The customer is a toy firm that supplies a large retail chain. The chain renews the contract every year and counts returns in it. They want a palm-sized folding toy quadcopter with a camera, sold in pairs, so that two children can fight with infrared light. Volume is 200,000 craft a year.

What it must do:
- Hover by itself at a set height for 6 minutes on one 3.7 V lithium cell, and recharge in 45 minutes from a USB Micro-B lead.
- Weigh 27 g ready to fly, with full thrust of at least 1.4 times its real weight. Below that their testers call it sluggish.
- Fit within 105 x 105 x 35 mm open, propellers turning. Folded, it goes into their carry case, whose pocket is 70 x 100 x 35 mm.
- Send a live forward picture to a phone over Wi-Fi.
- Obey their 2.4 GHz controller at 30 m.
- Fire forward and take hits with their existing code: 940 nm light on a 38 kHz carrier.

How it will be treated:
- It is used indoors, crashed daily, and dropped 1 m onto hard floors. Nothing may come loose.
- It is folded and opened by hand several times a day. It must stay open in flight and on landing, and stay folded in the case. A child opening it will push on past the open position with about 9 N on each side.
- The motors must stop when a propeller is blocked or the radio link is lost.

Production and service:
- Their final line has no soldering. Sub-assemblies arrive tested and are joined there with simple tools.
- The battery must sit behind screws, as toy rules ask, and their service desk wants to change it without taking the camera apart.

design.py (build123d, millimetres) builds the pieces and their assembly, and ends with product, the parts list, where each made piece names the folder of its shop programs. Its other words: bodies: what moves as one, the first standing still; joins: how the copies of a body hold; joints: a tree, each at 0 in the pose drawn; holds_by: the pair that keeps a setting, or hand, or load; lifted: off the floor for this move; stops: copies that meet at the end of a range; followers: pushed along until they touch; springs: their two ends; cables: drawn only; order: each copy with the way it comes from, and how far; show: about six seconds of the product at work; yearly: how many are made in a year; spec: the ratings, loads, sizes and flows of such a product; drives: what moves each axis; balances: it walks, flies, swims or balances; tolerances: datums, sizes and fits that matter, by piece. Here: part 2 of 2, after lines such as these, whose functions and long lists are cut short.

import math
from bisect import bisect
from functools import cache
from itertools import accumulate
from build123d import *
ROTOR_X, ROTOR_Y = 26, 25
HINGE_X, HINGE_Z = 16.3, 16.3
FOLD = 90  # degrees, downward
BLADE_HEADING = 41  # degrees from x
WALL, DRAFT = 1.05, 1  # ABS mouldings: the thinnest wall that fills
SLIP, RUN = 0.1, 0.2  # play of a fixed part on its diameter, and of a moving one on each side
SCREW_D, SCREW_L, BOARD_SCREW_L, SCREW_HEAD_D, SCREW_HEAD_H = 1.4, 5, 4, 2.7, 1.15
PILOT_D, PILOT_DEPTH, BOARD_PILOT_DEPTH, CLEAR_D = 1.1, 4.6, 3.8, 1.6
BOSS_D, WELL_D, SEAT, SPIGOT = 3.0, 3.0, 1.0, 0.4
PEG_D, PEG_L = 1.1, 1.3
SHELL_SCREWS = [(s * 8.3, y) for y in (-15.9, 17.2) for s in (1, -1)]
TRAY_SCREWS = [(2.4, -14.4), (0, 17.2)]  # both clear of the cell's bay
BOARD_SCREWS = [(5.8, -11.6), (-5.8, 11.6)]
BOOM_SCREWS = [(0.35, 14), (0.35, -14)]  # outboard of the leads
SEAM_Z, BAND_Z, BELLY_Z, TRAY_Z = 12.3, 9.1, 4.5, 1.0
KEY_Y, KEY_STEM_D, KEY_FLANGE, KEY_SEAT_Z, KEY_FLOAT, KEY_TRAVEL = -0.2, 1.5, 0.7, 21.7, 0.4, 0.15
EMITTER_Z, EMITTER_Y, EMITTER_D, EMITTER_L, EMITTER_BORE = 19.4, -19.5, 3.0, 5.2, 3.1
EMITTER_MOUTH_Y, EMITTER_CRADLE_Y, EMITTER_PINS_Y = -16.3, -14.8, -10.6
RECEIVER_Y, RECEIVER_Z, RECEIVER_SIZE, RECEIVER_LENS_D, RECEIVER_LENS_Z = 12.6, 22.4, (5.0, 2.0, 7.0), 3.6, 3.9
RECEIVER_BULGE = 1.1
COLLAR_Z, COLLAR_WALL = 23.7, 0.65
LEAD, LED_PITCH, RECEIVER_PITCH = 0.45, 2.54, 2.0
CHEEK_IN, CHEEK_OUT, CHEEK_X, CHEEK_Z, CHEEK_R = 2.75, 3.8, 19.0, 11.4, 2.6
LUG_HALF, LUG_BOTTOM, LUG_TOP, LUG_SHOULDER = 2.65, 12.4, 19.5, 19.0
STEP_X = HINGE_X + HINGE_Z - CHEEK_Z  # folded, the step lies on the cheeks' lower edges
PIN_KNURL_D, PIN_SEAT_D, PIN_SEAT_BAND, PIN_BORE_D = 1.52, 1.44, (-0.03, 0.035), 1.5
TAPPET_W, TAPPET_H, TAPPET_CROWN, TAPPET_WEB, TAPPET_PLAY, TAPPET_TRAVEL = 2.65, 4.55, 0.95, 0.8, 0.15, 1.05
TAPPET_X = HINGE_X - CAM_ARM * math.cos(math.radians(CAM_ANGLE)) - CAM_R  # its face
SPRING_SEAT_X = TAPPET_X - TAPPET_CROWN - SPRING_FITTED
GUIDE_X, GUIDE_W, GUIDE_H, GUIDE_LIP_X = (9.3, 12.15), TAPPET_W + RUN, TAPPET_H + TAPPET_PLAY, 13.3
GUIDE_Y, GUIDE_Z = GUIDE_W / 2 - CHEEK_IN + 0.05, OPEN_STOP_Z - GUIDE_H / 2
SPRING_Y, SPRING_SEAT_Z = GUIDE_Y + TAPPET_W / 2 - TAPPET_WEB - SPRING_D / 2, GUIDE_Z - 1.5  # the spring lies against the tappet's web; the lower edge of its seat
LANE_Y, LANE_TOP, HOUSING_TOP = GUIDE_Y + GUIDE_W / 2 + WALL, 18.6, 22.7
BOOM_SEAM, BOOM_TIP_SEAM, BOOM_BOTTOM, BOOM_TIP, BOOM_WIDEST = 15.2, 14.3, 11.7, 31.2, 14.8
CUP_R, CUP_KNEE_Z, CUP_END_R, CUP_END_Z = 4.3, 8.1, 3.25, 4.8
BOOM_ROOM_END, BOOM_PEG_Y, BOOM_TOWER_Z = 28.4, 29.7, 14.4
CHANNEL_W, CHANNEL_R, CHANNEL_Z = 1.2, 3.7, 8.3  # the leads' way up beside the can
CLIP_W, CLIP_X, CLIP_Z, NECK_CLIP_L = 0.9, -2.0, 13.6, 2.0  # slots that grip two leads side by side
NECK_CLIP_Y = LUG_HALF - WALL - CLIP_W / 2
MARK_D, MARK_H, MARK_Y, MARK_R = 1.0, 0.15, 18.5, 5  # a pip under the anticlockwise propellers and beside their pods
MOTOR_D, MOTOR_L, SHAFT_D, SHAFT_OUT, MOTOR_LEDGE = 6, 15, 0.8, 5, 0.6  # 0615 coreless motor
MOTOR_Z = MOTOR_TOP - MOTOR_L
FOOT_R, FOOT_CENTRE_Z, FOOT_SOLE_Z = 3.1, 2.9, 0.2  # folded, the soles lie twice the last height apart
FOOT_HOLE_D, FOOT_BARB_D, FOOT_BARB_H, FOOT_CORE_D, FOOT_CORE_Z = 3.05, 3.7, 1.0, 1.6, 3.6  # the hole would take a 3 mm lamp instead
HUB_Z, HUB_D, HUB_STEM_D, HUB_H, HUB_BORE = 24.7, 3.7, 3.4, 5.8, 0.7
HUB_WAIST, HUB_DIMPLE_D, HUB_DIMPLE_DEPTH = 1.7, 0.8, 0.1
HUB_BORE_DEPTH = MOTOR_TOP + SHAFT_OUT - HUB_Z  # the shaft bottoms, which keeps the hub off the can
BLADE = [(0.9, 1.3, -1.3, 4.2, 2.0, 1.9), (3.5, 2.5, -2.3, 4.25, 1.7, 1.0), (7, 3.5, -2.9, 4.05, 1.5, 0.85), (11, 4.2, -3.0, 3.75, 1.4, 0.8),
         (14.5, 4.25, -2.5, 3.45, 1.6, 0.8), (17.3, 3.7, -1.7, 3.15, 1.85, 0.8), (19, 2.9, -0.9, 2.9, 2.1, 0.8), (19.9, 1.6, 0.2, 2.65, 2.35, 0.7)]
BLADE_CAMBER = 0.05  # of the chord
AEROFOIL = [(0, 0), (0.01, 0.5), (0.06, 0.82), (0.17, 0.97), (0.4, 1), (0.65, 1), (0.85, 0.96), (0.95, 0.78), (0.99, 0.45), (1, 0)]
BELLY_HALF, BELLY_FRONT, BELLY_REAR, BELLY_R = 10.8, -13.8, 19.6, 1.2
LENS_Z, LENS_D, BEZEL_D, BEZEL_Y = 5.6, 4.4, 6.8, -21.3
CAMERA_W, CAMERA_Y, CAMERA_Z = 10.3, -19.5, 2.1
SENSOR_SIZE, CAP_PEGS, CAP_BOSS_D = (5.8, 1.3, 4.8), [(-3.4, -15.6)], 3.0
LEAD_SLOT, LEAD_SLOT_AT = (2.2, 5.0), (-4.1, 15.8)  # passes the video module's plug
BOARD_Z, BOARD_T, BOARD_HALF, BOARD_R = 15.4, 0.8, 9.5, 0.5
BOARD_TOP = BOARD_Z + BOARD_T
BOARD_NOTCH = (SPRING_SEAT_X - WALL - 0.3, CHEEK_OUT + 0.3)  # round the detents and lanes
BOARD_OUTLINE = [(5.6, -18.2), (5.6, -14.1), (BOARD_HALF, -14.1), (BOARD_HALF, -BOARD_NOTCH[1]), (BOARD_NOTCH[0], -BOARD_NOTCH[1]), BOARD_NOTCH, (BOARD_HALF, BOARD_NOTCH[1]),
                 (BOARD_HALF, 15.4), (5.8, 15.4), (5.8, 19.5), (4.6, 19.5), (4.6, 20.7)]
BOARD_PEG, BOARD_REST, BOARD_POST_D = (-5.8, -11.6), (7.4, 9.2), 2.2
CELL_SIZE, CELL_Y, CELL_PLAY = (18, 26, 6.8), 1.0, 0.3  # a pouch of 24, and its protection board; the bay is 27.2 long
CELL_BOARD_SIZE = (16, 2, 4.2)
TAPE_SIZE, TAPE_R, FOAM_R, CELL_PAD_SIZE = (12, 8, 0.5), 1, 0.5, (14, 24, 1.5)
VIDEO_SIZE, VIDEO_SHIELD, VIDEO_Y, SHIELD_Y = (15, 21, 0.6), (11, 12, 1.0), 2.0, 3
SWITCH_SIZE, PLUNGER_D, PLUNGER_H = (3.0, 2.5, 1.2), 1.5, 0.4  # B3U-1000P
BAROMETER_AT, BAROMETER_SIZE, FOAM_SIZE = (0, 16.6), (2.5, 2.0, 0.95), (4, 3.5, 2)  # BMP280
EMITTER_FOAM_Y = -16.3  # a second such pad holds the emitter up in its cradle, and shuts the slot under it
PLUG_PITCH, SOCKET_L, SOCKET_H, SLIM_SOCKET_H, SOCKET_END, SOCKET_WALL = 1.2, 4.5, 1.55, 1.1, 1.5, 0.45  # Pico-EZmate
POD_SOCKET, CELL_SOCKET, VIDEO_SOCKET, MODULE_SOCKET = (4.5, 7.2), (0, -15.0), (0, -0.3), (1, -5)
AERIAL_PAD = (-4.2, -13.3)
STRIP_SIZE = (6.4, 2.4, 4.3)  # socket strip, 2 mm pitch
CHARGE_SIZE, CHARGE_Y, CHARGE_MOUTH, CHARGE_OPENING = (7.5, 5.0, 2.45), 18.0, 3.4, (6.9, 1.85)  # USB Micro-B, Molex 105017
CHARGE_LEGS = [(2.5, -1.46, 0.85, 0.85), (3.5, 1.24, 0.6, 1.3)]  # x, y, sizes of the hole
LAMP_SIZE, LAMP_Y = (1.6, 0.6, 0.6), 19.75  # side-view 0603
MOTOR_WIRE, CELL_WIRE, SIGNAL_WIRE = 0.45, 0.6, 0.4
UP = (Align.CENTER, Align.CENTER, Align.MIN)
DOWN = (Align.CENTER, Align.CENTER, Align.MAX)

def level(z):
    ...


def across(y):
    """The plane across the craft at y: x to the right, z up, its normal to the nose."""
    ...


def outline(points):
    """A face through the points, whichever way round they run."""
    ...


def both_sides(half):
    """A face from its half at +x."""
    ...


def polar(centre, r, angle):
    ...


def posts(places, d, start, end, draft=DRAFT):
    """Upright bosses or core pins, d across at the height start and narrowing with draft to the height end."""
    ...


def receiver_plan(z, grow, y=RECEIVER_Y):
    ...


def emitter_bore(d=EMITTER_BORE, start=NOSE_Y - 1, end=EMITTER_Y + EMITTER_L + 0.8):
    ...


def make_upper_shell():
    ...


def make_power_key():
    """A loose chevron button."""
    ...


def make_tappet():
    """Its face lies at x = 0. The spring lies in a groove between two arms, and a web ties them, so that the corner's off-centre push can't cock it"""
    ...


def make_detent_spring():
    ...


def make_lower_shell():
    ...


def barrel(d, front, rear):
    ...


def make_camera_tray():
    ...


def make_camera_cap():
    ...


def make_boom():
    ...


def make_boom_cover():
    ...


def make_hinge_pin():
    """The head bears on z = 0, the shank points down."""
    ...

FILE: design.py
def make_foot():
    with BuildPart() as p:
        with BuildSketch(Plane.XZ):
            with Locations((0, FOOT_CENTRE_Z)):
                Circle(FOOT_R)
                Rectangle(2 * FOOT_R, FOOT_R, align=(Align.CENTER, Align.MIN))
            add(outline([(0, FOOT_SOLE_Z), (FOOT_R, FOOT_SOLE_Z), (FOOT_R, CUP_END_Z), (0, CUP_END_Z)]), mode=Mode.INTERSECT)
            # Stem with a barb that snaps into the cup; its core lets the barb give
            stem, barb = FOOT_HOLE_D / 2, CUP_END_Z + WALL
            add(outline([(0, CUP_END_Z), (stem, CUP_END_Z), (stem, barb), (FOOT_BARB_D / 2, barb), (FOOT_BARB_D / 2, barb + 0.25), (stem - 0.2, barb + FOOT_BARB_H), (0, barb + FOOT_BARB_H)]))
            add(outline([(0, FOOT_CORE_Z), (FOOT_CORE_D / 2 - 0.05, FOOT_CORE_Z), (FOOT_CORE_D / 2, barb + FOOT_BARB_H), (0, barb + FOOT_BARB_H)]), mode=Mode.SUBTRACT)
        revolve(axis=Axis.Z)
    return p.part


# ---------------------------------------------------------------- the propellers
def camber_point(row, t, lift=0.0):
    """A point over a blade's cambered middle line; t runs from 0 at the trailing edge to 1 at the leading edge."""
    _, lead, trail, high, low, _ = row
    chord = lead - trail
    return trail + t * chord, low + t * (high - low) + 4 * t * (1 - t) * BLADE_CAMBER * chord + lift


@cache
def blade():
    with BuildPart() as p:
        for row in BLADE:
            with BuildSketch(Plane.YZ.offset(row[0])):
                with BuildLine():
                    for side in (1, -1):
                        Spline([camber_point(row, t, side * share * row[5] / 2) for t, share in AEROFOIL])
                make_face()
        loft()
    return p.part


@cache
def propeller():
    """Turns anticlockwise, seen from above."""
    with BuildPart() as p:
        with BuildSketch(Plane.XZ):
            with BuildLine():
                centre, r = (0, HUB_H + 0.05 - HUB_D / 2), HUB_D / 2 - 0.03
                top = polar(centre, r, math.degrees(math.acos(HUB_DIMPLE_D / 2 / r)))
                Polyline(top, (HUB_DIMPLE_D / 2 - 0.05, top[1] - HUB_DIMPLE_DEPTH), (0, top[1] - HUB_DIMPLE_DEPTH), (0, HUB_BORE_DEPTH), (HUB_BORE / 2, HUB_BORE_DEPTH),
                         (HUB_BORE / 2, 0.4), (HUB_BORE / 2 + 0.2, 0), (HUB_STEM_D / 2, 0), (HUB_D / 2, HUB_WAIST), polar(centre, r, 0))
                ThreePointArc(polar(centre, r, 0), polar(centre, r, 40), top)
            make_face()
        revolve(axis=Axis.Z)
        with PolarLocations(0, 2):
            add(blade())
    return p.part


def make_propeller_a():
    """Anticlockwise, with a pip under each blade."""
    (r0, *inner), (r1, *outer) = BLADE[1:3]
    row = (MARK_R, *(a + (b - a) * (MARK_R - r0) / (r1 - r0) for a, b in zip(inner, outer)))
    y, z = camber_point(row, 0.5)
    with BuildPart() as p:
        add(propeller())
        add(posts([(MARK_R, y), (-MARK_R, -y)], MARK_D, z - 0.1, z - row[5] / 2 - 2.5 * MARK_H, 10))
    return p.part


def make_propeller_b():
    """Clockwise."""
    with BuildPart() as p:
        add(propeller())
        mirror(about=Plane.XZ, mode=Mode.REPLACE)
    return p.part


# ---------------------------------------------------------------- board and foam
BOARD_HOLES = [(*at, CLEAR_D) for at in BOARD_SCREWS] + [(*BOARD_PEG, PEG_D + SLIP)]
EMITTER_PINS = [(s * LED_PITCH / 2, EMITTER_PINS_Y) for s in (-1, 1)]
RECEIVER_PINS = [(s * RECEIVER_PITCH, RECEIVER_Y) for s in (-1, 0, 1)]
LEAD_HOLE_D = 0.8
CHARGE_HOLES = [(s * x, CHARGE_Y + y, w, length) for x, y, w, length in CHARGE_LEGS for s in (1, -1)]


def board_plan():
    with BuildSketch() as plan:
        add(both_sides(BOARD_OUTLINE))
        fillet(plan.vertices(), BOARD_R)
    return plan.sketch


def make_flight_board():
    with BuildPart() as p:
        extrude(board_plan(), amount=BOARD_T)
        with BuildSketch():
            for x, y, d in BOARD_HOLES + [(*at, LEAD_HOLE_D) for at in EMITTER_PINS + RECEIVER_PINS]:
                with Locations((x, y)):
                    Circle(d / 2)
            for x, y, w, length in CHARGE_HOLES:
                with Locations((x, y)):
                    SlotOverall(length, w, rotation=90) if length > w else Circle(w / 2)
        extrude(amount=BOARD_T, mode=Mode.SUBTRACT)
    return p.part


def pad(size, corner):
    with BuildPart() as p:
        with BuildSketch():
            RectangleRounded(*size[:2], corner)
        extrude(amount=size[2])
    return p.part


def make_foam_tape():
    return pad(TAPE_SIZE, TAPE_R)


def make_cell_pad():
    return pad(CELL_PAD_SIZE, TAPE_R)


def make_barometer_foam():
    return pad(FOAM_SIZE, FOAM_R)


# ---------------------------------------------------------------- bought parts
def make_screw(length=SCREW_L):
    with BuildPart() as p:
        with BuildSketch(Plane.XZ):
            add(outline([(0, -length), (0.15, -length), (SCREW_D / 2, 0.8 * SCREW_D - length), (SCREW_D / 2, 0), (SCREW_HEAD_D / 2, 0), (SCREW_HEAD_D / 2, 0.65),
                         (0.95, SCREW_HEAD_H), (0, SCREW_HEAD_H)]))
        revolve(axis=Axis.Z)
        with Locations((0, 0, SCREW_HEAD_H)):
            for turn in (0, 90):
                Box(1.4, 0.35, 0.6, rotation=(0, 0, turn), align=DOWN, mode=Mode.SUBTRACT)
    return p.part


def make_motor_can():
    with BuildPart() as p:
        Cylinder(MOTOR_D / 2, MOTOR_L, align=UP)
        chamfer(p.edges().filter_by(GeomType.CIRCLE), 0.2)
        add(posts([(0, 0)], SHAFT_D + 0.06, MOTOR_L, 1.5, 0), mode=Mode.SUBTRACT)
    return p.part


def make_motor_shaft():
    with BuildPart() as p:
        add(posts([(0, 0)], SHAFT_D, 1.55, MOTOR_L + SHAFT_OUT, 0))
        chamfer(p.edges().sort_by(Axis.Z)[-1], 0.1)
    return p.part


def make_lamp():
    """Stands on the board, and shines towards +y."""
    w, t, h = LAMP_SIZE
    with BuildPart() as p:
        Box(w, t, h, align=UP)
        with Locations((0, t / 2)):
            Cylinder(t - 0.05, h, align=UP)
    return p.part


def make_emitter():
    """Flangeless T-1 diode with its leads bent down to the board."""
    with BuildPart() as p:
        add(emitter_bore(EMITTER_D, EMITTER_Y + EMITTER_D / 2, EMITTER_Y + EMITTER_L))
        with Locations((0, EMITTER_Y + EMITTER_D / 2, EMITTER_Z)):
            Sphere(EMITTER_D / 2, rotation=(90, 0, 0))
        for x, y in EMITTER_PINS:
            with BuildSketch(Plane.YZ.offset(x)):
                h, root = LEAD / 2, EMITTER_Y + EMITTER_L - 0.5
                add(outline([(root, EMITTER_Z + h), (y + h, EMITTER_Z + h), (y + h, BOARD_Z - 0.4), (y - h, BOARD_Z - 0.4), (y - h, EMITTER_Z - h), (root, EMITTER_Z - h)]))
            extrude(amount=0.2, both=True)
    return p.part


def make_receiver():
    w, t, h = RECEIVER_SIZE
    with BuildPart() as p:
        Box(w, t, h, align=UP)
        chamfer(p.edges().group_by(Axis.Z)[-1], 0.15)
        extrude(receiver_plan(0, -0.05, 0), amount=COLLAR_Z - RECEIVER_Z + 0.5)
        with BuildSketch(level(RECEIVER_LENS_Z)):
            with BuildLine():
                r = RECEIVER_LENS_D / 2
                Polyline((0, -t / 2 - RECEIVER_BULGE), (0, -t / 2), (r, -t / 2))
                TangentArc((0, -t / 2 - RECEIVER_BULGE), (r, -t / 2), tangent=(1, 0))
            make_face()
        revolve(axis=Axis((0, 0, RECEIVER_LENS_Z), (0, 1, 0)))
        # Three leads, trimmed to their socket
        with GridLocations(RECEIVER_PITCH, 0, 3, 1):
            Box(LEAD, 0.4, RECEIVER_Z - BOARD_TOP - 1.2, align=DOWN)
    return p.part


def make_receiver_socket():
    with BuildPart() as p:
        Box(*STRIP_SIZE, align=UP)
        with GridLocations(RECEIVER_PITCH, 0, 3, 1):
            Box(LEAD, LEAD, BOARD_T + 0.4, align=DOWN)
            with Locations((0, 0, STRIP_SIZE[2])):
                Box(LEAD, 0.4, STRIP_SIZE[2] - 0.7, align=DOWN, mode=Mode.SUBTRACT)
                Cone(0.2, 0.7, 0.5, align=DOWN, mode=Mode.SUBTRACT)
    return p.part


LENS_GLASS_D, LENS_RECESS = 4.0, 0.7


def make_camera():
    with BuildPart() as p:
        with Locations((0, CAMERA_Y + WALL + 0.05 + SENSOR_SIZE[1] / 2, LENS_Z)):
            Box(*SENSOR_SIZE)
        add(barrel(LENS_D, BEZEL_Y + 0.1, CAMERA_Y + WALL + 0.1))
        add(barrel(LENS_GLASS_D, BEZEL_Y, BEZEL_Y + LENS_RECESS), mode=Mode.SUBTRACT)
    return p.part


def make_lens():
    with BuildPart() as p:
        with BuildSketch(level(LENS_Z)):
            with BuildLine():
                r, y = LENS_GLASS_D / 2, BEZEL_Y
                Polyline((0, y + 0.1), (0, y + LENS_RECESS), (r, y + LENS_RECESS), (r, y + 0.15), (0.7 * r, y + 0.3), (0.7 * r, y + 0.45), (r / 2, y + 0.45))
                RadiusArc((r / 2, y + 0.45), (0, y + 0.1), 1.7)
            make_face()
        revolve(axis=Axis((0, 0, LENS_Z), (0, 1, 0)))
    return p.part


def make_video_module():
    with BuildPart() as p:
        Box(*VIDEO_SIZE, align=UP)
        with Locations((0, SHIELD_Y, VIDEO_SIZE[2])):
            Box(*VIDEO_SHIELD, align=UP)
    return p.part


def make_cell():
    """The protection board is folded on the pouch's front end."""
    w, length, h = CELL_SIZE
    with BuildPart() as p:
        with Locations((0, CELL_BOARD_SIZE[1] / 2)):
            Box(w, length - CELL_BOARD_SIZE[1], h, align=UP)
        fillet(p.edges().filter_by(Axis.Y), 1.5)
        with Locations((0, (CELL_BOARD_SIZE[1] - length) / 2, h - 0.8)):
            Box(*CELL_BOARD_SIZE, align=DOWN)
    return p.part


def make_barometer():
    with BuildPart() as p:
        Box(*BAROMETER_SIZE, align=UP)
    return p.part


def make_switch():
    with BuildPart() as p:
        Box(*SWITCH_SIZE, align=UP)
        add(posts([(0, 0)], PLUNGER_D + 0.04, SWITCH_SIZE[2], 0.3, 0), mode=Mode.SUBTRACT)
    return p.part


def make_plunger():
    with BuildPart() as p:
        add(posts([(0, 0)], PLUNGER_D, 0.3 + KEY_TRAVEL, SWITCH_SIZE[2] + PLUNGER_H, 0))
    return p.part


def plug_plan(ways, z, grow=0.0):
    """A plug's outline; its leads leave towards -y, and one clipped corner keys it."""
    x, y = ((ways - 1) * PLUG_PITCH + 2 * SOCKET_END) / 2 - SOCKET_WALL + grow, SOCKET_L / 2 - SOCKET_WALL + grow
    with BuildSketch(level(z)) as plan:
        add(outline([(-x, -y), (x, -y), (x, y - 0.8), (x - 0.8, y), (-x, y)]))
    return plan.sketch


def make_socket(ways, height=SOCKET_H):
    """Hangs under the board, which lies at z = 0."""
    width = (ways - 1) * PLUG_PITCH + 2 * SOCKET_END
    with BuildPart() as p:
        Box(width, SOCKET_L, height, align=DOWN)
        extrude(plug_plan(ways, -0.3), amount=-height, mode=Mode.SUBTRACT)
        with Locations((0, -SOCKET_L / 2, -0.5)):
            Box(width - 2 * SOCKET_END + 1, 2, height, align=DOWN, mode=Mode.SUBTRACT)
    return p.part


def make_plug(ways, height=SOCKET_H):
    with BuildPart() as p:
        extrude(plug_plan(ways, -0.3, 0.01), amount=0.3 - height - 0.1)
    return p.part


def make_charging_socket():
    """Hangs under the board, which lies at z = 0, on four legs that are soldered through it."""
    w, length, h = CHARGE_SIZE
    with BuildPart() as p:
        with Locations((0, CHARGE_MOUTH - length / 2)):
            Box(w, length, h, align=DOWN)
        chamfer(p.edges().filter_by(Axis.Y).group_by(Axis.Z)[0], 0.8)
        with BuildSketch(across(CHARGE_MOUTH)) as mouth:
            with Locations((0, -h / 2)):
                Rectangle(*CHARGE_OPENING)
            chamfer(mouth.vertices().group_by(Axis.Y)[0], 0.7)
            with Locations((0, 0.3 - h / 2)):
                Rectangle(5, 0.6, mode=Mode.SUBTRACT)
        extrude(amount=3.5, mode=Mode.SUBTRACT)
        with Locations([(x, y - CHARGE_Y) for x, y, _, _ in CHARGE_HOLES]):
            Box(0.3, 0.6, BOARD_T, align=UP)
    return p.part


# ---------------------------------------------------------------- places
CORNERS = {"front left": (1, -1), "front right": (-1, -1), "rear right": (-1, 1), "rear left": (1, 1)}
BOOMS = [Pos(ROTOR_X, 0), Pos(-ROTOR_X, 0) * Rot(0, 0, 180)]
PLUG_Z = BOARD_Z - 1.05
CELL_Z, VIDEO_Z = BELLY_Z + WALL, TRAY_Z + WALL + TAPE_SIZE[2]
HINGES = [Pos(), Rot(0, 0, 180)]
MODULE_PLACE = Pos(*MODULE_SOCKET, VIDEO_Z + VIDEO_SIZE[2]) * Rot(0, 0, -90) * Rot(0, 180, 0)


def pod(corner, z):
    sx, sy = CORNERS[corner]
    return Pos(sx * ROTOR_X, sy * ROTOR_Y, z)


def propeller_place(corner):
    sx, sy = CORNERS[corner]
    return pod(corner, HUB_Z) * Rot(0, 0, sx * sy * BLADE_HEADING)


def socket_place(x, y, leads_to):
    """Under the board, with the leads leaving towards +y or -y."""
    return Pos(x, y, BOARD_Z) * Rot(0, 0, 180 if leads_to > 0 else 0)


POD_SOCKETS = [socket_place(sx * POD_SOCKET[0], sy * POD_SOCKET[1], -sy) for sx, sy in CORNERS.values()]
SCREW_PLACES = [Pos(x, y, z) * Rot(180, 0, 0) for places, z in (
    ([(s * (ROTOR_X + x), y) for s in (1, -1) for x, y in BOOM_SCREWS], BOOM_TOWER_Z - SPIGOT - SEAT),
    (SHELL_SCREWS, SEAM_Z - SPIGOT - SEAT), (TRAY_SCREWS, BELLY_Z - SEAT)) for x, y in places]

if __name__ == "__main__":
    boom, cover, pin, foot, screw = make_boom(), make_boom_cover(), make_hinge_pin(), make_foot(), make_screw()
    can, shaft, socket, plug, tappet, spring = make_motor_can(), make_motor_shaft(), make_socket(2), make_plug(2), make_tappet(), make_detent_spring()
    hand_a, hand_b, board_screw = make_propeller_a(), make_propeller_b(), make_screw(BOARD_SCREW_L)
    assembly = Compound(children=[
        Pos() * make_upper_shell(),  # Upper shell-1
        Pos() * make_power_key(),  # Power key-1
        Pos() * make_lower_shell(),  # Lower shell-1
        Pos() * make_camera_tray(),  # Camera tray-1
        Pos() * make_camera_cap(),  # Camera cap-1
        *[place * boom for place in BOOMS],  # Boom
        *[place * cover for place in BOOMS],  # Boom cover
        *[Pos(s * HINGE_X, -CHEEK_OUT - 0.02, HINGE_Z) * Rot(90, 0, 0) * pin for s in (1, -1)],  # Hinge pin
        *[turn * Pos(TAPPET_X, GUIDE_Y, GUIDE_Z) * tappet for turn in HINGES],  # Detent tappet

        *[turn * Pos(SPRING_SEAT_X, SPRING_Y, GUIDE_Z) * Rot(0, 90, 0) * spring for turn in HINGES],  # Detent spring
        *[pod(corner, MOTOR_Z) * can for corner in CORNERS],  # Motor
        *[pod(corner, MOTOR_Z) * shaft for corner in CORNERS],  # Motor shaft
        propeller_place("front left") * hand_b,  # Front propeller B-1
        propeller_place("front right") * hand_a,  # Front propeller A-1
        propeller_place("rear right") * hand_b,  # Rear propeller B-1
        propeller_place("rear left") * hand_a,  # Rear propeller A-1
        *[pod(corner, 0) * foot for corner in CORNERS],  # Foot
        Pos(0, 0, BOARD_Z) * make_flight_board(),  # Flight board-1
        Pos(0, KEY_Y, BOARD_TOP) * make_switch(),  # Power switch-1
        Pos(0, KEY_Y, BOARD_TOP) * make_plunger(),  # Switch plunger-1
        Pos(*BAROMETER_AT, BOARD_TOP) * make_barometer(),  # Barometer-1
        Pos(*BAROMETER_AT, BOARD_TOP + BAROMETER_SIZE[2]) * make_barometer_foam(),  # Barometer foam-1
        Pos(0, EMITTER_FOAM_Y, BOARD_TOP) * make_barometer_foam(),  # Emitter foam-1
        *[place * socket for place in POD_SOCKETS],  # Pod socket
        *[place * plug for place in POD_SOCKETS],  # Pod plug
        socket_place(*CELL_SOCKET, -1) * make_socket(5),  # Cell socket-1
        socket_place(*CELL_SOCKET, -1) * make_plug(5),  # Cell plug-1
        socket_place(*VIDEO_SOCKET, 1) * make_socket(3),  # Video socket-1
        socket_place(*VIDEO_SOCKET, 1) * make_plug(3),  # Video plug-1
        MODULE_PLACE * make_socket(3, SLIM_SOCKET_H),  # Module socket-1
        MODULE_PLACE * make_plug(3, SLIM_SOCKET_H),  # Module plug-1
        Pos(0, CHARGE_Y, BOARD_Z) * make_charging_socket(),  # Charging socket-1
        Pos(0, LAMP_Y, BOARD_TOP) * make_lamp(),  # Lamp-1
        Pos(0, RECEIVER_Y, BOARD_TOP) * make_receiver_socket(),  # Receiver socket-1
        Pos() * make_emitter(),  # Infrared emitter-1
        Pos(0, RECEIVER_Y, RECEIVER_Z) * make_receiver(),  # Infrared receiver-1
        Pos(0, CELL_Y, CELL_Z) * make_cell(),  # Cell-1
        Pos(0, CELL_Y + CELL_BOARD_SIZE[1] / 2, CELL_Z + CELL_SIZE[2]) * make_cell_pad(),  # Cell pad-1
        Pos(0, VIDEO_Y, TRAY_Z + WALL) * make_foam_tape(),  # Foam tape-1
        Pos(0, VIDEO_Y, VIDEO_Z) * make_video_module(),  # Video module-1
        Pos() * make_camera(),  # Camera-1
        Pos() * make_lens(),  # Camera lens-1
        *[place * screw for place in SCREW_PLACES],  # Screw
        *[Pos(x, y, BOARD_Z) * Rot(180, 0, 0) * board_screw for x, y in BOARD_SCREWS],  # Board screw
    ])


# ---------------------------------------------------------------- leads
def lead(d, colour, points):
    """A lead through (body, x, y, z) points; at each it heads from the point before to the point after, unless a heading follows."""
    through = []
    for k, (body, *rest) in enumerate(points):
        here, before, after = (Vector(*points[i][1:4]) for i in (k, max(k - 1, 0), min(k + 1, len(points) - 1)))
        way = Vector(*rest[3]) if len(rest) > 3 else sum((leg.normalized() for leg in (here - before, after - here) if leg.length), Vector())
        through.append([body, [round(v, 2) for v in here], [round(v, 3) for v in way.normalized()]])
    return {"d": d, "finish": colour + " plastic", "through": through}


def pod_leads(corner):
    """A motor's two leads: up beside the can, through the cover's slots, free across the hinge along their lane, and to the pod's plug."""
    sx, sy = CORNERS[corner]
    end = sx * sy  # the pod's end of its boom; all is laid out for the left boom, and turned half round for the right one
    colours = ("blue", "red") if end < 0 else ("white", "black")
    along, inward, rise, fall = (0, -end, 0), (-1, 0, 0), (0, 0, 1), (0, 0, -1)
    half, bend, screw_y, leads = MOTOR_WIRE / 2, 3.4 * MOTOR_WIRE, BOOM_SCREWS[0][1], []
    up_y, clip_z, neck_y, lane_y = ROTOR_Y - (MOTOR_D / 2 + CHANNEL_R) / 2, CLIP_Z + half, NECK_CLIP_Y + end * half, (LANE_Y + CHEEK_IN) / 2 + end * (half + 0.03)
    for colour, side in zip(colours, (-1, 1)):
        x, slot_x, turn_x, z = ROTOR_X + side * half, ROTOR_X + CLIP_X + side * half, ROTOR_X - 1.1 + side * half, LUG_BOTTOM + WALL + MOTOR_WIRE + side * half
        plug_x, plug_y = POD_SOCKET[0] - side * PLUG_PITCH / 2, POD_SOCKET[1] - SOCKET_L / 2 + SOCKET_WALL
        way = [(x, end * (up_y + 2 * bend), MOTOR_Z, fall), (x, end * (up_y + bend), MOTOR_Z - bend, along), (x, end * up_y, MOTOR_Z, rise), (x, end * up_y, clip_z - bend, rise),
               (x, end * (up_y - bend), clip_z, along), (slot_x, end * (screw_y + 1.8), clip_z, along), (slot_x, end * (screw_y - 1.3), clip_z, along),
               (slot_x + 0.7, end * (screw_y - 3.6), clip_z, along), (turn_x, neck_y + end * 1.7, z, along), (turn_x - 1.7, neck_y, z, inward), (STEP_X + WALL - NECK_CLIP_L, neck_y, z, inward)]
        inside = [(POD_SOCKET[0] + 2.6, lane_y, PLUG_Z + 0.1 + side * half, inward), (plug_x, lane_y + end * 2.3, PLUG_Z + 0.05 + side * half / 2, (0, end, 0)), (plug_x, end * plug_y, PLUG_Z, (0, end, 0))]
        points = [(body, sx * x, sx * y, z, (sx * u, sx * v, w)) for body, rows in (("left boom" if sx > 0 else "right boom", way), ("body", inside)) for x, y, z, (u, v, w) in rows]
        leads.append(lead(MOTOR_WIRE, colour, points))
    return leads


def body_leads():
    forward, aft, rise, fall, left = (0, -1, 0), (0, 1, 0), (0, 0, 1), (0, 0, -1), (1, 0, 0)
    mouth, loop = SOCKET_L / 2 - SOCKET_WALL, 3.1 * CELL_WIRE
    cell_front, video_top = CELL_Y - CELL_SIZE[1] / 2, VIDEO_Z + VIDEO_SIZE[2]
    video_front = VIDEO_Y - VIDEO_SIZE[1] / 2
    ways = []
    # The cell: two leads for each pole and one from its thermistor, in a loop in the nose
    for k, colour in enumerate(("black", "black", "white", "red", "red")):
        x, y, low = (k - 2) * PLUG_PITCH, CELL_SOCKET[1] - mouth, PLUG_Z - 2 * loop
        ways.append((CELL_WIRE, colour, [((k - 4) * 0.65, cell_front, low, forward), (x, y, low, forward), (x, y - loop, PLUG_Z - loop, rise), (x, y, PLUG_Z, aft)]))
    # The video lead has a plug at each end. It runs down behind the cell and along the tray, so that 28 mm hang out of the belly while the tray is off
    for k, colour in enumerate(("yellow", "black", "red")):
        step, down_y, low = (k - 1) * (SIGNAL_WIRE + 0.05), CELL_Y + CELL_SIZE[1] / 2 + 1.2, video_top + 0.7
        down_x, side_x, plug_y = LEAD_SLOT_AT[0] + step, -VIDEO_SHIELD[0] / 2 - 1 + step, MODULE_SOCKET[1] + (k - 1) * PLUG_PITCH
        ways.append((SIGNAL_WIRE, colour, [((k - 1) * PLUG_PITCH, VIDEO_SOCKET[1] + mouth, PLUG_Z, aft), (step - 1, POD_SOCKET[1] + 2.1, PLUG_Z, aft), (down_x, down_y - 1.5, PLUG_Z, aft),
                                           (down_x, down_y, PLUG_Z - 1.5, fall), (down_x, down_y, low + 1.5, fall), (down_x, down_y - 1.5, low, forward), (side_x, VIDEO_Y + 8.5, low, forward),
                                           (side_x, plug_y + 2.2, low, forward), (side_x + 2.2, plug_y, low, left), (MODULE_SOCKET[0] - mouth, plug_y, low, left)]))
    ways += [(0.2, "#c8781e", [(x, CAMERA_Y + WALL + 0.05 + SENSOR_SIZE[1], CAMERA_Z + WALL + 0.5, aft), (x, BELLY_FRONT + 1, CAMERA_Z + WALL + 0.3, aft), (x, video_front, VIDEO_Z + 0.35, aft)])
             for x in (-1.6, -1.3, -1.0, -0.7)]
    # Quarter-wave wire aerials, 30 mm long, of the video module and of the radio
    x, z = -VIDEO_SIZE[0] / 2, TRAY_Z + WALL + 0.25
    ways.append((SIGNAL_WIRE, "grey", [(x, 9, video_top - 0.4, (-1, -1, 0)), (x - 1.1, 6, z, forward), (x - 1.1, -4.5, z, forward), (x + 3, video_front - 1, z, left), (4, video_front - 1, z, left)]))
    x, z = 1.5 - BOARD_NOTCH[0], BOARD_TOP + 2.1
    ways.append((SIGNAL_WIRE, "grey", [(*AERIAL_PAD, BOARD_TOP, rise), (AERIAL_PAD[0] + 0.4, AERIAL_PAD[1] + 2.1, z, aft), (x, -4, z, aft), (x, 4.8, z, aft), (x + 2.2, 7, z, left), (4.5, 7, z, left)]))
    return [lead(d, colour, [("body", *point) for point in points]) for d, colour, points in ways]


def copies(name, *numbers):
    return [f"{name}-{n}" for n in numbers]


PROPELLERS = dict(zip(CORNERS, ("Front propeller B-1", "Front propeller A-1", "Rear propeller B-1", "Rear propeller A-1")))
# side, its sign, its number, the numbers of its pods and of its screws
SIDES = [("left", 1, 1, (1, 4), (1, 2)), ("right", -1, 2, (2, 3), (3, 4))]
BELOW, ABOVE, AHEAD = [0, 0, -1], [0, 0, 1], [0, -1, 0]
WHITE, MOTOR = "#f4f4f4 plastic", "coreless DC motor 0615, 3.7 V, 1 A, 0.8 mm shaft"
SWITCH, CAMERA = "tactile switch B3U-1000P, 12 V 50 mA", "camera module 0.3 MP with lens and ribbon"
UNDER_BOARD = [*copies("Pod socket", 1, 2, 3, 4), "Cell socket-1", "Video socket-1", "Charging socket-1"]
ON_BOARD = ["Barometer-1", "Receiver socket-1", "Lamp-1"]
PLUGS = [*copies("Pod plug", 1, 2, 3, 4), "Cell plug-1", "Video plug-1"]


def spin(turns):
    return {f"{corner} rotor": 360 * turns for corner in CORNERS}


product = {
    "name": "Folding infrared battle quadcopter with camera",
    "yearly": 200000,
    "pieces": {
        **{name: {"folder": name.lower().replace(" ", "_"), "material": "ABS", "finish": WHITE} for name in ("Upper shell", "Power key", "Lower shell", "Camera tray", "Camera cap", "Boom", "Boom cover")},
        **{f"{end} propeller {hand}": {"folder": f"propeller_{hand.lower()}", "material": "PP", "finish": finish} for end, finish in (("Front", WHITE), ("Rear", "#b01818 plastic")) for hand in "AB"},
        "Hinge pin": {"folder": "hinge_pin", "material": "cold-heading steel C10C", "finish": "nickel"},
        "Detent tappet": {"folder": "detent_tappet", "material": "acetal (POM)", "finish": WHITE},
        "Detent spring": {"folder": "detent_spring", "material": "spring steel", "finish": "steel"},
        "Foot": {"folder": "foot", "material": "rubber", "finish": "black rubber"},
        "Flight board": {"folder": "flight_board", "material": "FR4", "finish": "green"},
        "Foam tape": {"folder": "foam_tape", "material": "foam", "finish": "grey foam"},
        "Cell pad": {"folder": "cell_pad", "material": "foam", "finish": "black foam"},
        **{name: {"folder": "barometer_foam", "material": "foam", "finish": "black foam"} for name in ("Barometer foam", "Emitter foam")},
        "Screw": {"bought": "TAPPING 1.4x5"},
        "Board screw": {"bought": "TAPPING 1.4x4"},
        "Motor": {"bought": MOTOR, "material": "steel", "finish": "steel", "grams": 1.65},
        "Motor shaft": {"bought": MOTOR, "material": "steel", "finish": "steel", "grams": 0.08},
        "Lamp": {"bought": "LED side view 0603, blue, 3 V 20 mA", "material": "epoxy", "finish": "clear", "grams": 0.003},
        "Infrared emitter": {"bought": "infrared LED 3 mm flangeless, 940 nm, 1.4 V 50 mA", "material": "epoxy", "finish": "#4a4648 plastic", "grams": 0.1},
        "Infrared receiver": {"bought": "infrared receiver 38 kHz, 3 V, 5 x 7 x 3.1, leads at 2 mm", "material": "epoxy", "finish": "black plastic", "grams": 0.2},
        "Receiver socket": {"bought": "socket strip, 3 ways, 2 mm pitch, 1 A", "material": "plastic", "finish": "black plastic", "grams": 0.1},
        "Cell": {"bought": "lithium polymer pouch cell 681824, 3.7 V 220 mAh 25 C, 2 C charge, with protection board and thermistor, 26 long", "material": "aluminium foil", "finish": "aluminium", "grams": 6.0},
        "Camera": {"bought": CAMERA, "material": "plastic", "finish": "black plastic", "grams": 0.2},
        "Camera lens": {"bought": CAMERA, "material": "acrylic", "finish": "#5a3cc8 plastic", "grams": 0.01},
        "Video module": {"bought": "Wi-Fi video module 3.7 V 0.2 A with wire aerial", "material": "FR4", "finish": "#1c3f8f plastic", "grams": 1.0},
        "Power switch": {"bought": SWITCH, "material": "plastic", "finish": "steel", "grams": 0.02},
        "Switch plunger": {"bought": SWITCH, "material": "plastic", "finish": "black plastic", "grams": 0.005},
        "Barometer": {"bought": "pressure sensor BMP280, 3 V", "material": "steel", "finish": "steel", "grams": 0.01},
        **{f"{use} {half.lower()}": {"bought": f"Pico-EZmate {'Slim ' * (use == 'Module')}{half.lower()}, {ways} ways, 1.2 mm, 2.5 A a way", "material": "plastic", "finish": finish, "grams": 0.012 * ways}
           for use, ways in (("Pod", 2), ("Cell", 5), ("Video", 3), ("Module", 3)) for half, finish in (("Socket", "black plastic"), ("Plug", "#e8dfc4 plastic"))},
        "Charging socket": {"bought": "USB Micro-B socket with through-hole legs, 5 V 1.8 A", "material": "stainless steel", "finish": "steel", "grams": 0.22},
    },
    "bodies": {
        "body": ["Upper shell-1"],
        **{f"{side} boom": [f"Boom-{n}", f"Boom cover-{n}", *copies("Motor", *pods), *copies("Foot", *pods), *copies("Screw", *screws)] for side, _, n, pods, screws in SIDES},
        **{f"{corner} rotor": [f"Motor shaft-{n}", PROPELLERS[corner]] for n, corner in enumerate(CORNERS, 1)},
        **{f"{side} tappet": [f"Detent tappet-{n}"] for side, _, n, _, _ in SIDES},
        "key": ["Power key-1"],
        "plunger": ["Switch plunger-1"],
    },
    "joins": [
        *[[f"Hinge pin-{n}", "Upper shell-1", "press"] for n in (1, 2)],
        # The crush ribs only stop a motor turning: lip and ledge trap it
        *[join for _, _, n, pods, _ in SIDES for k in pods for join in ([f"Motor-{k}", f"Boom cover-{n}", "press"], [f"Foot-{k}", f"Boom cover-{n}", "snap"])],
        *[[PROPELLERS[corner], f"Motor shaft-{n}", "press"] for n, corner in enumerate(CORNERS, 1)],
        *[[part, "Flight board-1", "solder"] for part in (*UNDER_BOARD, *ON_BOARD, "Infrared emitter-1", "Power switch-1")],
        ["Module socket-1", "Video module-1", "solder"],
        *[[plug, socket, "press"] for plug, socket in zip(PLUGS, UNDER_BOARD)], ["Module plug-1", "Module socket-1", "press"],
        ["Infrared receiver-1", "Upper shell-1", "glue"],
        # The foams are self-adhesive; the barometer's is open-celled and has no adhesive over the vent
        ["Barometer foam-1", "Barometer-1", "glue"], ["Emitter foam-1", "Flight board-1", "glue"],
        ["Cell pad-1", "Cell-1", "glue"],
        ["Foam tape-1", "Camera tray-1", "glue"], ["Video module-1", "Foam tape-1", "glue"],
        ["Camera lens-1", "Camera-1", "glue"],
    ],
    "joints": [
        *[{"name": f"{side} fold", "type": "hinge", "on": "body", "moves": f"{side} boom", "at": [s * HINGE_X, 0, HINGE_Z], "axis": [0, s, 0], "range": [0, FOLD],
           "holds_by": [f"Detent tappet-{n}", f"Boom-{n}"], "lifted": True} for side, s, n, _, _ in SIDES],
        *[{"name": f"{side} detent", "type": "slide", "on": "body", "moves": f"{side} tappet", "at": [s * GUIDE_X[1], s * GUIDE_Y, GUIDE_Z], "axis": [-s, 0, 0], "range": [0, TAPPET_TRAVEL]}
          for side, s, _, _, _ in SIDES],
        # Each rotor's axis points the way it turns
        *[{"name": f"{corner} rotor", "type": "hinge", "on": "left boom" if sx > 0 else "right boom", "moves": f"{corner} rotor", "at": [sx * ROTOR_X, sy * ROTOR_Y, HUB_Z], "axis": [0, 0, sx * sy]}
          for corner, (sx, sy) in CORNERS.items()],
        # The switch's spring carries the key and pushes it back
        {"name": "power key", "type": "slide", "on": "body", "moves": "key", "at": [0, KEY_Y, KEY_SEAT_Z], "axis": BELOW, "range": [-KEY_FLOAT, KEY_TRAVEL], "holds_by": ["Switch plunger-1", "Power key-1"]},
        {"name": "switch", "type": "slide", "on": "body", "moves": "plunger", "at": [0, KEY_Y, BOARD_TOP], "axis": BELOW, "range": [0, KEY_TRAVEL], "holds_by": ["Power switch-1", "Switch plunger-1"]},
    ],
    "stops": [*[{"joint": f"{side} fold", "at": at, "between": [f"{piece}-{n}", "Upper shell-1"]} for side, _, n, _, _ in SIDES for at, piece in ((0, "Boom"), (FOLD, "Boom cover"))],
              *[{"joint": f"{side} detent", "at": TAPPET_TRAVEL, "between": [f"Detent tappet-{n}", "Upper shell-1"]} for side, _, n, _, _ in SIDES],
              {"joint": "power key", "at": -KEY_FLOAT, "between": ["Power key-1", "Upper shell-1"]}],
    "springs": [{"copy": f"Detent spring-{n}", "from": ["body", [s * SPRING_SEAT_X, s * SPRING_Y, GUIDE_Z]], "to": [f"{side} tappet", [s * (TAPPET_X - TAPPET_CROWN), s * SPRING_Y, GUIDE_Z]]}
                for side, s, n, _, _ in SIDES],
    "followers": [
        *[{"joint": f"{side} detent", "between": [f"Detent tappet-{n}", f"Boom-{n}"], "toward": -1} for side, _, n, _, _ in SIDES],
        {"joint": "switch", "between": ["Switch plunger-1", "Power key-1"], "toward": -1},
    ],
    # By blade elements the four rotors hover on 0.33 mN m each at 23,300 rpm, and lift 49 g, 1.6 times the weight, on 0.52 mN m at 29,200 rpm.
    # With that torque a motor reaches 30,700 rpm on 3.3 V, the most that the controller gives
    "drives": [{"joint": f"{corner} rotor", "by": [f"Motor-{n}", f"Motor shaft-{n}"], "rated": 0.00052, "peak": 0.0011, "speed": 30700 * 6} for n, corner in enumerate(CORNERS, 1)],
    "balances": True,
    # Rails: VBAT, from the cell's protection board through two ways a pole of J5 (5 A), 3.7 V, 2.1 A in hover and 4.4 A at most; +3V0, from regulator U5, 40 mA, latched on by the power key SW1.
    # Motors: VBAT and low-side MOSFETs Q1 to Q4 with freewheel diodes, by two leads each through plugs J1 to J4: 1 A each at full throttle, 2.1 A at their peak, which MOSFET, plug and lead bear.
    # Controller U1 reads each motor's current on its shunt, R21 to R24, in every pulse. It holds their sum to 4 A, and stops all four when one stays over 1.5 A for 0.1 s.
    # Lamps: VBAT and Q5, 4 mA each, one in the tail's window and two that glow through the white nose. Emitter: VBAT and Q6, 35 mA, soldered through the board.
    # Receiver, in its socket, gyro, barometer and radio: +3V0, on the board, read by U1.
    # Video module: VBAT through Q7, which conducts only while +3V0 is on, 0.2 A, and a serial line through J6 (1 yellow, serial; 2 black, ground; 3 red, supply); the camera hangs on its ribbon.
    # Charging: 5 V from the USB lead through J7 to charger U7, which gives the cell 0.39 A, within its 2 C, for about half an hour, reads its thermistor through J5, and keeps the lamps lit until it is full.
    # Stop: the key holds U1 in reset through Q9, whatever its program does, and resistors pull the gates low. A lost link drops them too.
    "cables": [*[wire for corner in CORNERS for wire in pod_leads(corner)], *body_leads()],
    "order": [
        *[step for side, s, n, pods, screws in SIDES for step in (
            # The motors' leads are pressed into the cover's slots in plain sight, before the boom goes over the cans
            {"group": f"{side} boom", "steps": [
                {"put": [f"Boom cover-{n}"]},
                {"put": copies("Foot", *pods), "from": BELOW, "travel": 6},
                *[{"put": [f"Motor-{k}", f"Motor shaft-{k}"], "from": ABOVE, "travel": 10} for k in pods],
                {"put": [f"Boom-{n}"], "from": ABOVE, "travel": 18},
                {"put": copies("Screw", *screws), "from": BELOW, "travel": 8}]},
            {"group": f"{side} detent", "steps": [
                {"put": [f"Detent tappet-{n}"]},
                {"put": [f"Detent spring-{n}"], "from": [-s, 0, 0], "travel": 7}]})],
        {"group": "board", "steps": [
            {"put": ["Flight board-1"]},
            {"put": UNDER_BOARD, "from": BELOW, "travel": 4},
            {"put": ["Power switch-1", "Switch plunger-1"], "from": ABOVE, "travel": 4},
            {"put": ON_BOARD, "from": ABOVE, "travel": 4},
            # The foams go on after the oven; the emitter is then laid on its pad and soldered with an iron
            {"put": ["Emitter foam-1"], "from": ABOVE, "travel": 4},
            {"put": ["Infrared emitter-1"], "from": ABOVE, "travel": 4},
            {"put": ["Barometer foam-1"], "from": ABOVE, "travel": 4}]},
        {"group": "cell", "steps": [
            {"put": ["Cell-1"]},
            {"put": ["Cell pad-1"], "from": ABOVE, "travel": 4}]},
        {"group": "tray", "steps": [
            {"put": ["Camera tray-1"]},
            {"put": ["Foam tape-1"], "from": ABOVE, "travel": 6},
            {"put": ["Video module-1"], "from": ABOVE, "travel": 6},
            {"put": ["Module socket-1"], "from": ABOVE, "travel": 4},
            {"put": ["Camera-1", "Camera lens-1"], "from": ABOVE, "travel": 6},
            {"put": ["Camera cap-1"], "from": ABOVE, "travel": 6},
            # The tray lies beside the closed body for this, within reach of the lead that hangs out of the belly
            {"put": ["Module plug-1"], "from": ABOVE, "travel": 3}]},
        # The body is built on its back, and each plug goes home in the open, once its part is in place
        {"put": ["Upper shell-1"]},
        {"put": ["Power key-1"], "from": BELOW, "travel": 14},
        {"put": ["@board"], "from": BELOW, "travel": 20},
        {"put": copies("Board screw", 1, 2), "from": BELOW, "travel": 10},
        *[step for side, s, n, pods, _ in SIDES for step in (
            {"put": [f"@{side} detent"], "from": [s, 0, 0], "travel": 13},
            {"put": [f"@{side} boom"], "from": [s, 0, 0], "travel": 8},
            {"put": [f"Hinge pin-{n}"], "from": AHEAD, "travel": 10},
            {"put": copies("Pod plug", *pods), "from": BELOW, "travel": 3})],
        {"put": ["Video plug-1"], "from": BELOW, "travel": 3},
        {"put": ["@cell"], "from": BELOW, "travel": 6},
        {"put": ["Cell plug-1"], "from": BELOW, "travel": 3},
        {"put": ["Lower shell-1"], "from": BELOW, "travel": 10},
        {"put": copies("Screw", 5, 6, 7, 8), "from": BELOW, "travel": 12},
        {"put": ["@tray"], "from": BELOW, "travel": 10},
        {"put": copies("Screw", 9, 10), "from": BELOW, "travel": 8},
        {"put": ["Infrared receiver-1"], "from": ABOVE, "travel": 8},
        {"put": list(PROPELLERS.values()), "from": ABOVE, "travel": 8},
    ],
    "show": [
        {"move": {"left fold": FOLD, "right fold": FOLD}, "seconds": 1.0},
        {"move": {"left fold": 0, "right fold": 0}, "seconds": 1.0},
        {"move": {"power key": KEY_TRAVEL}, "seconds": 0.25},
        {"move": {"power key": 0}, "light": True, "seconds": 0.25},
        {"move": spin(1), "light": True, "seconds": 1.0},
        {"move": spin(9), "light": True, "seconds": 3.0, "steady": True},
    ],
    # The front seats are held close, since the knurl alone keeps each hinge pin in
    "tolerances": {"Upper shell": {"features": [{"at": [s * HINGE_X, -(CHEEK_IN + CHEEK_OUT) / 2, HINGE_Z], "size": list(PIN_SEAT_BAND)} for s in (1, -1)]}},
    "spec": {"grams": 27, "volts": 3.7, "watts": 8, "run_hours": 0.1,
             # Full thrust on each hub; a finger that opens a boom, at its middle, against the stop
             "loads": [*[{"on": PROPELLERS[corner], "newtons": 0.12, "way": ABOVE, "at": [sx * ROTOR_X, sy * ROTOR_Y, HUB_Z + HUB_WAIST]} for corner, (sx, sy) in CORNERS.items()],
                       *[{"on": f"Boom cover-{n}", "newtons": 9, "way": ABOVE, "at": [s * ROTOR_X, 0, BOOM_BOTTOM]} for _, s, n, _, _ in SIDES]]},
}
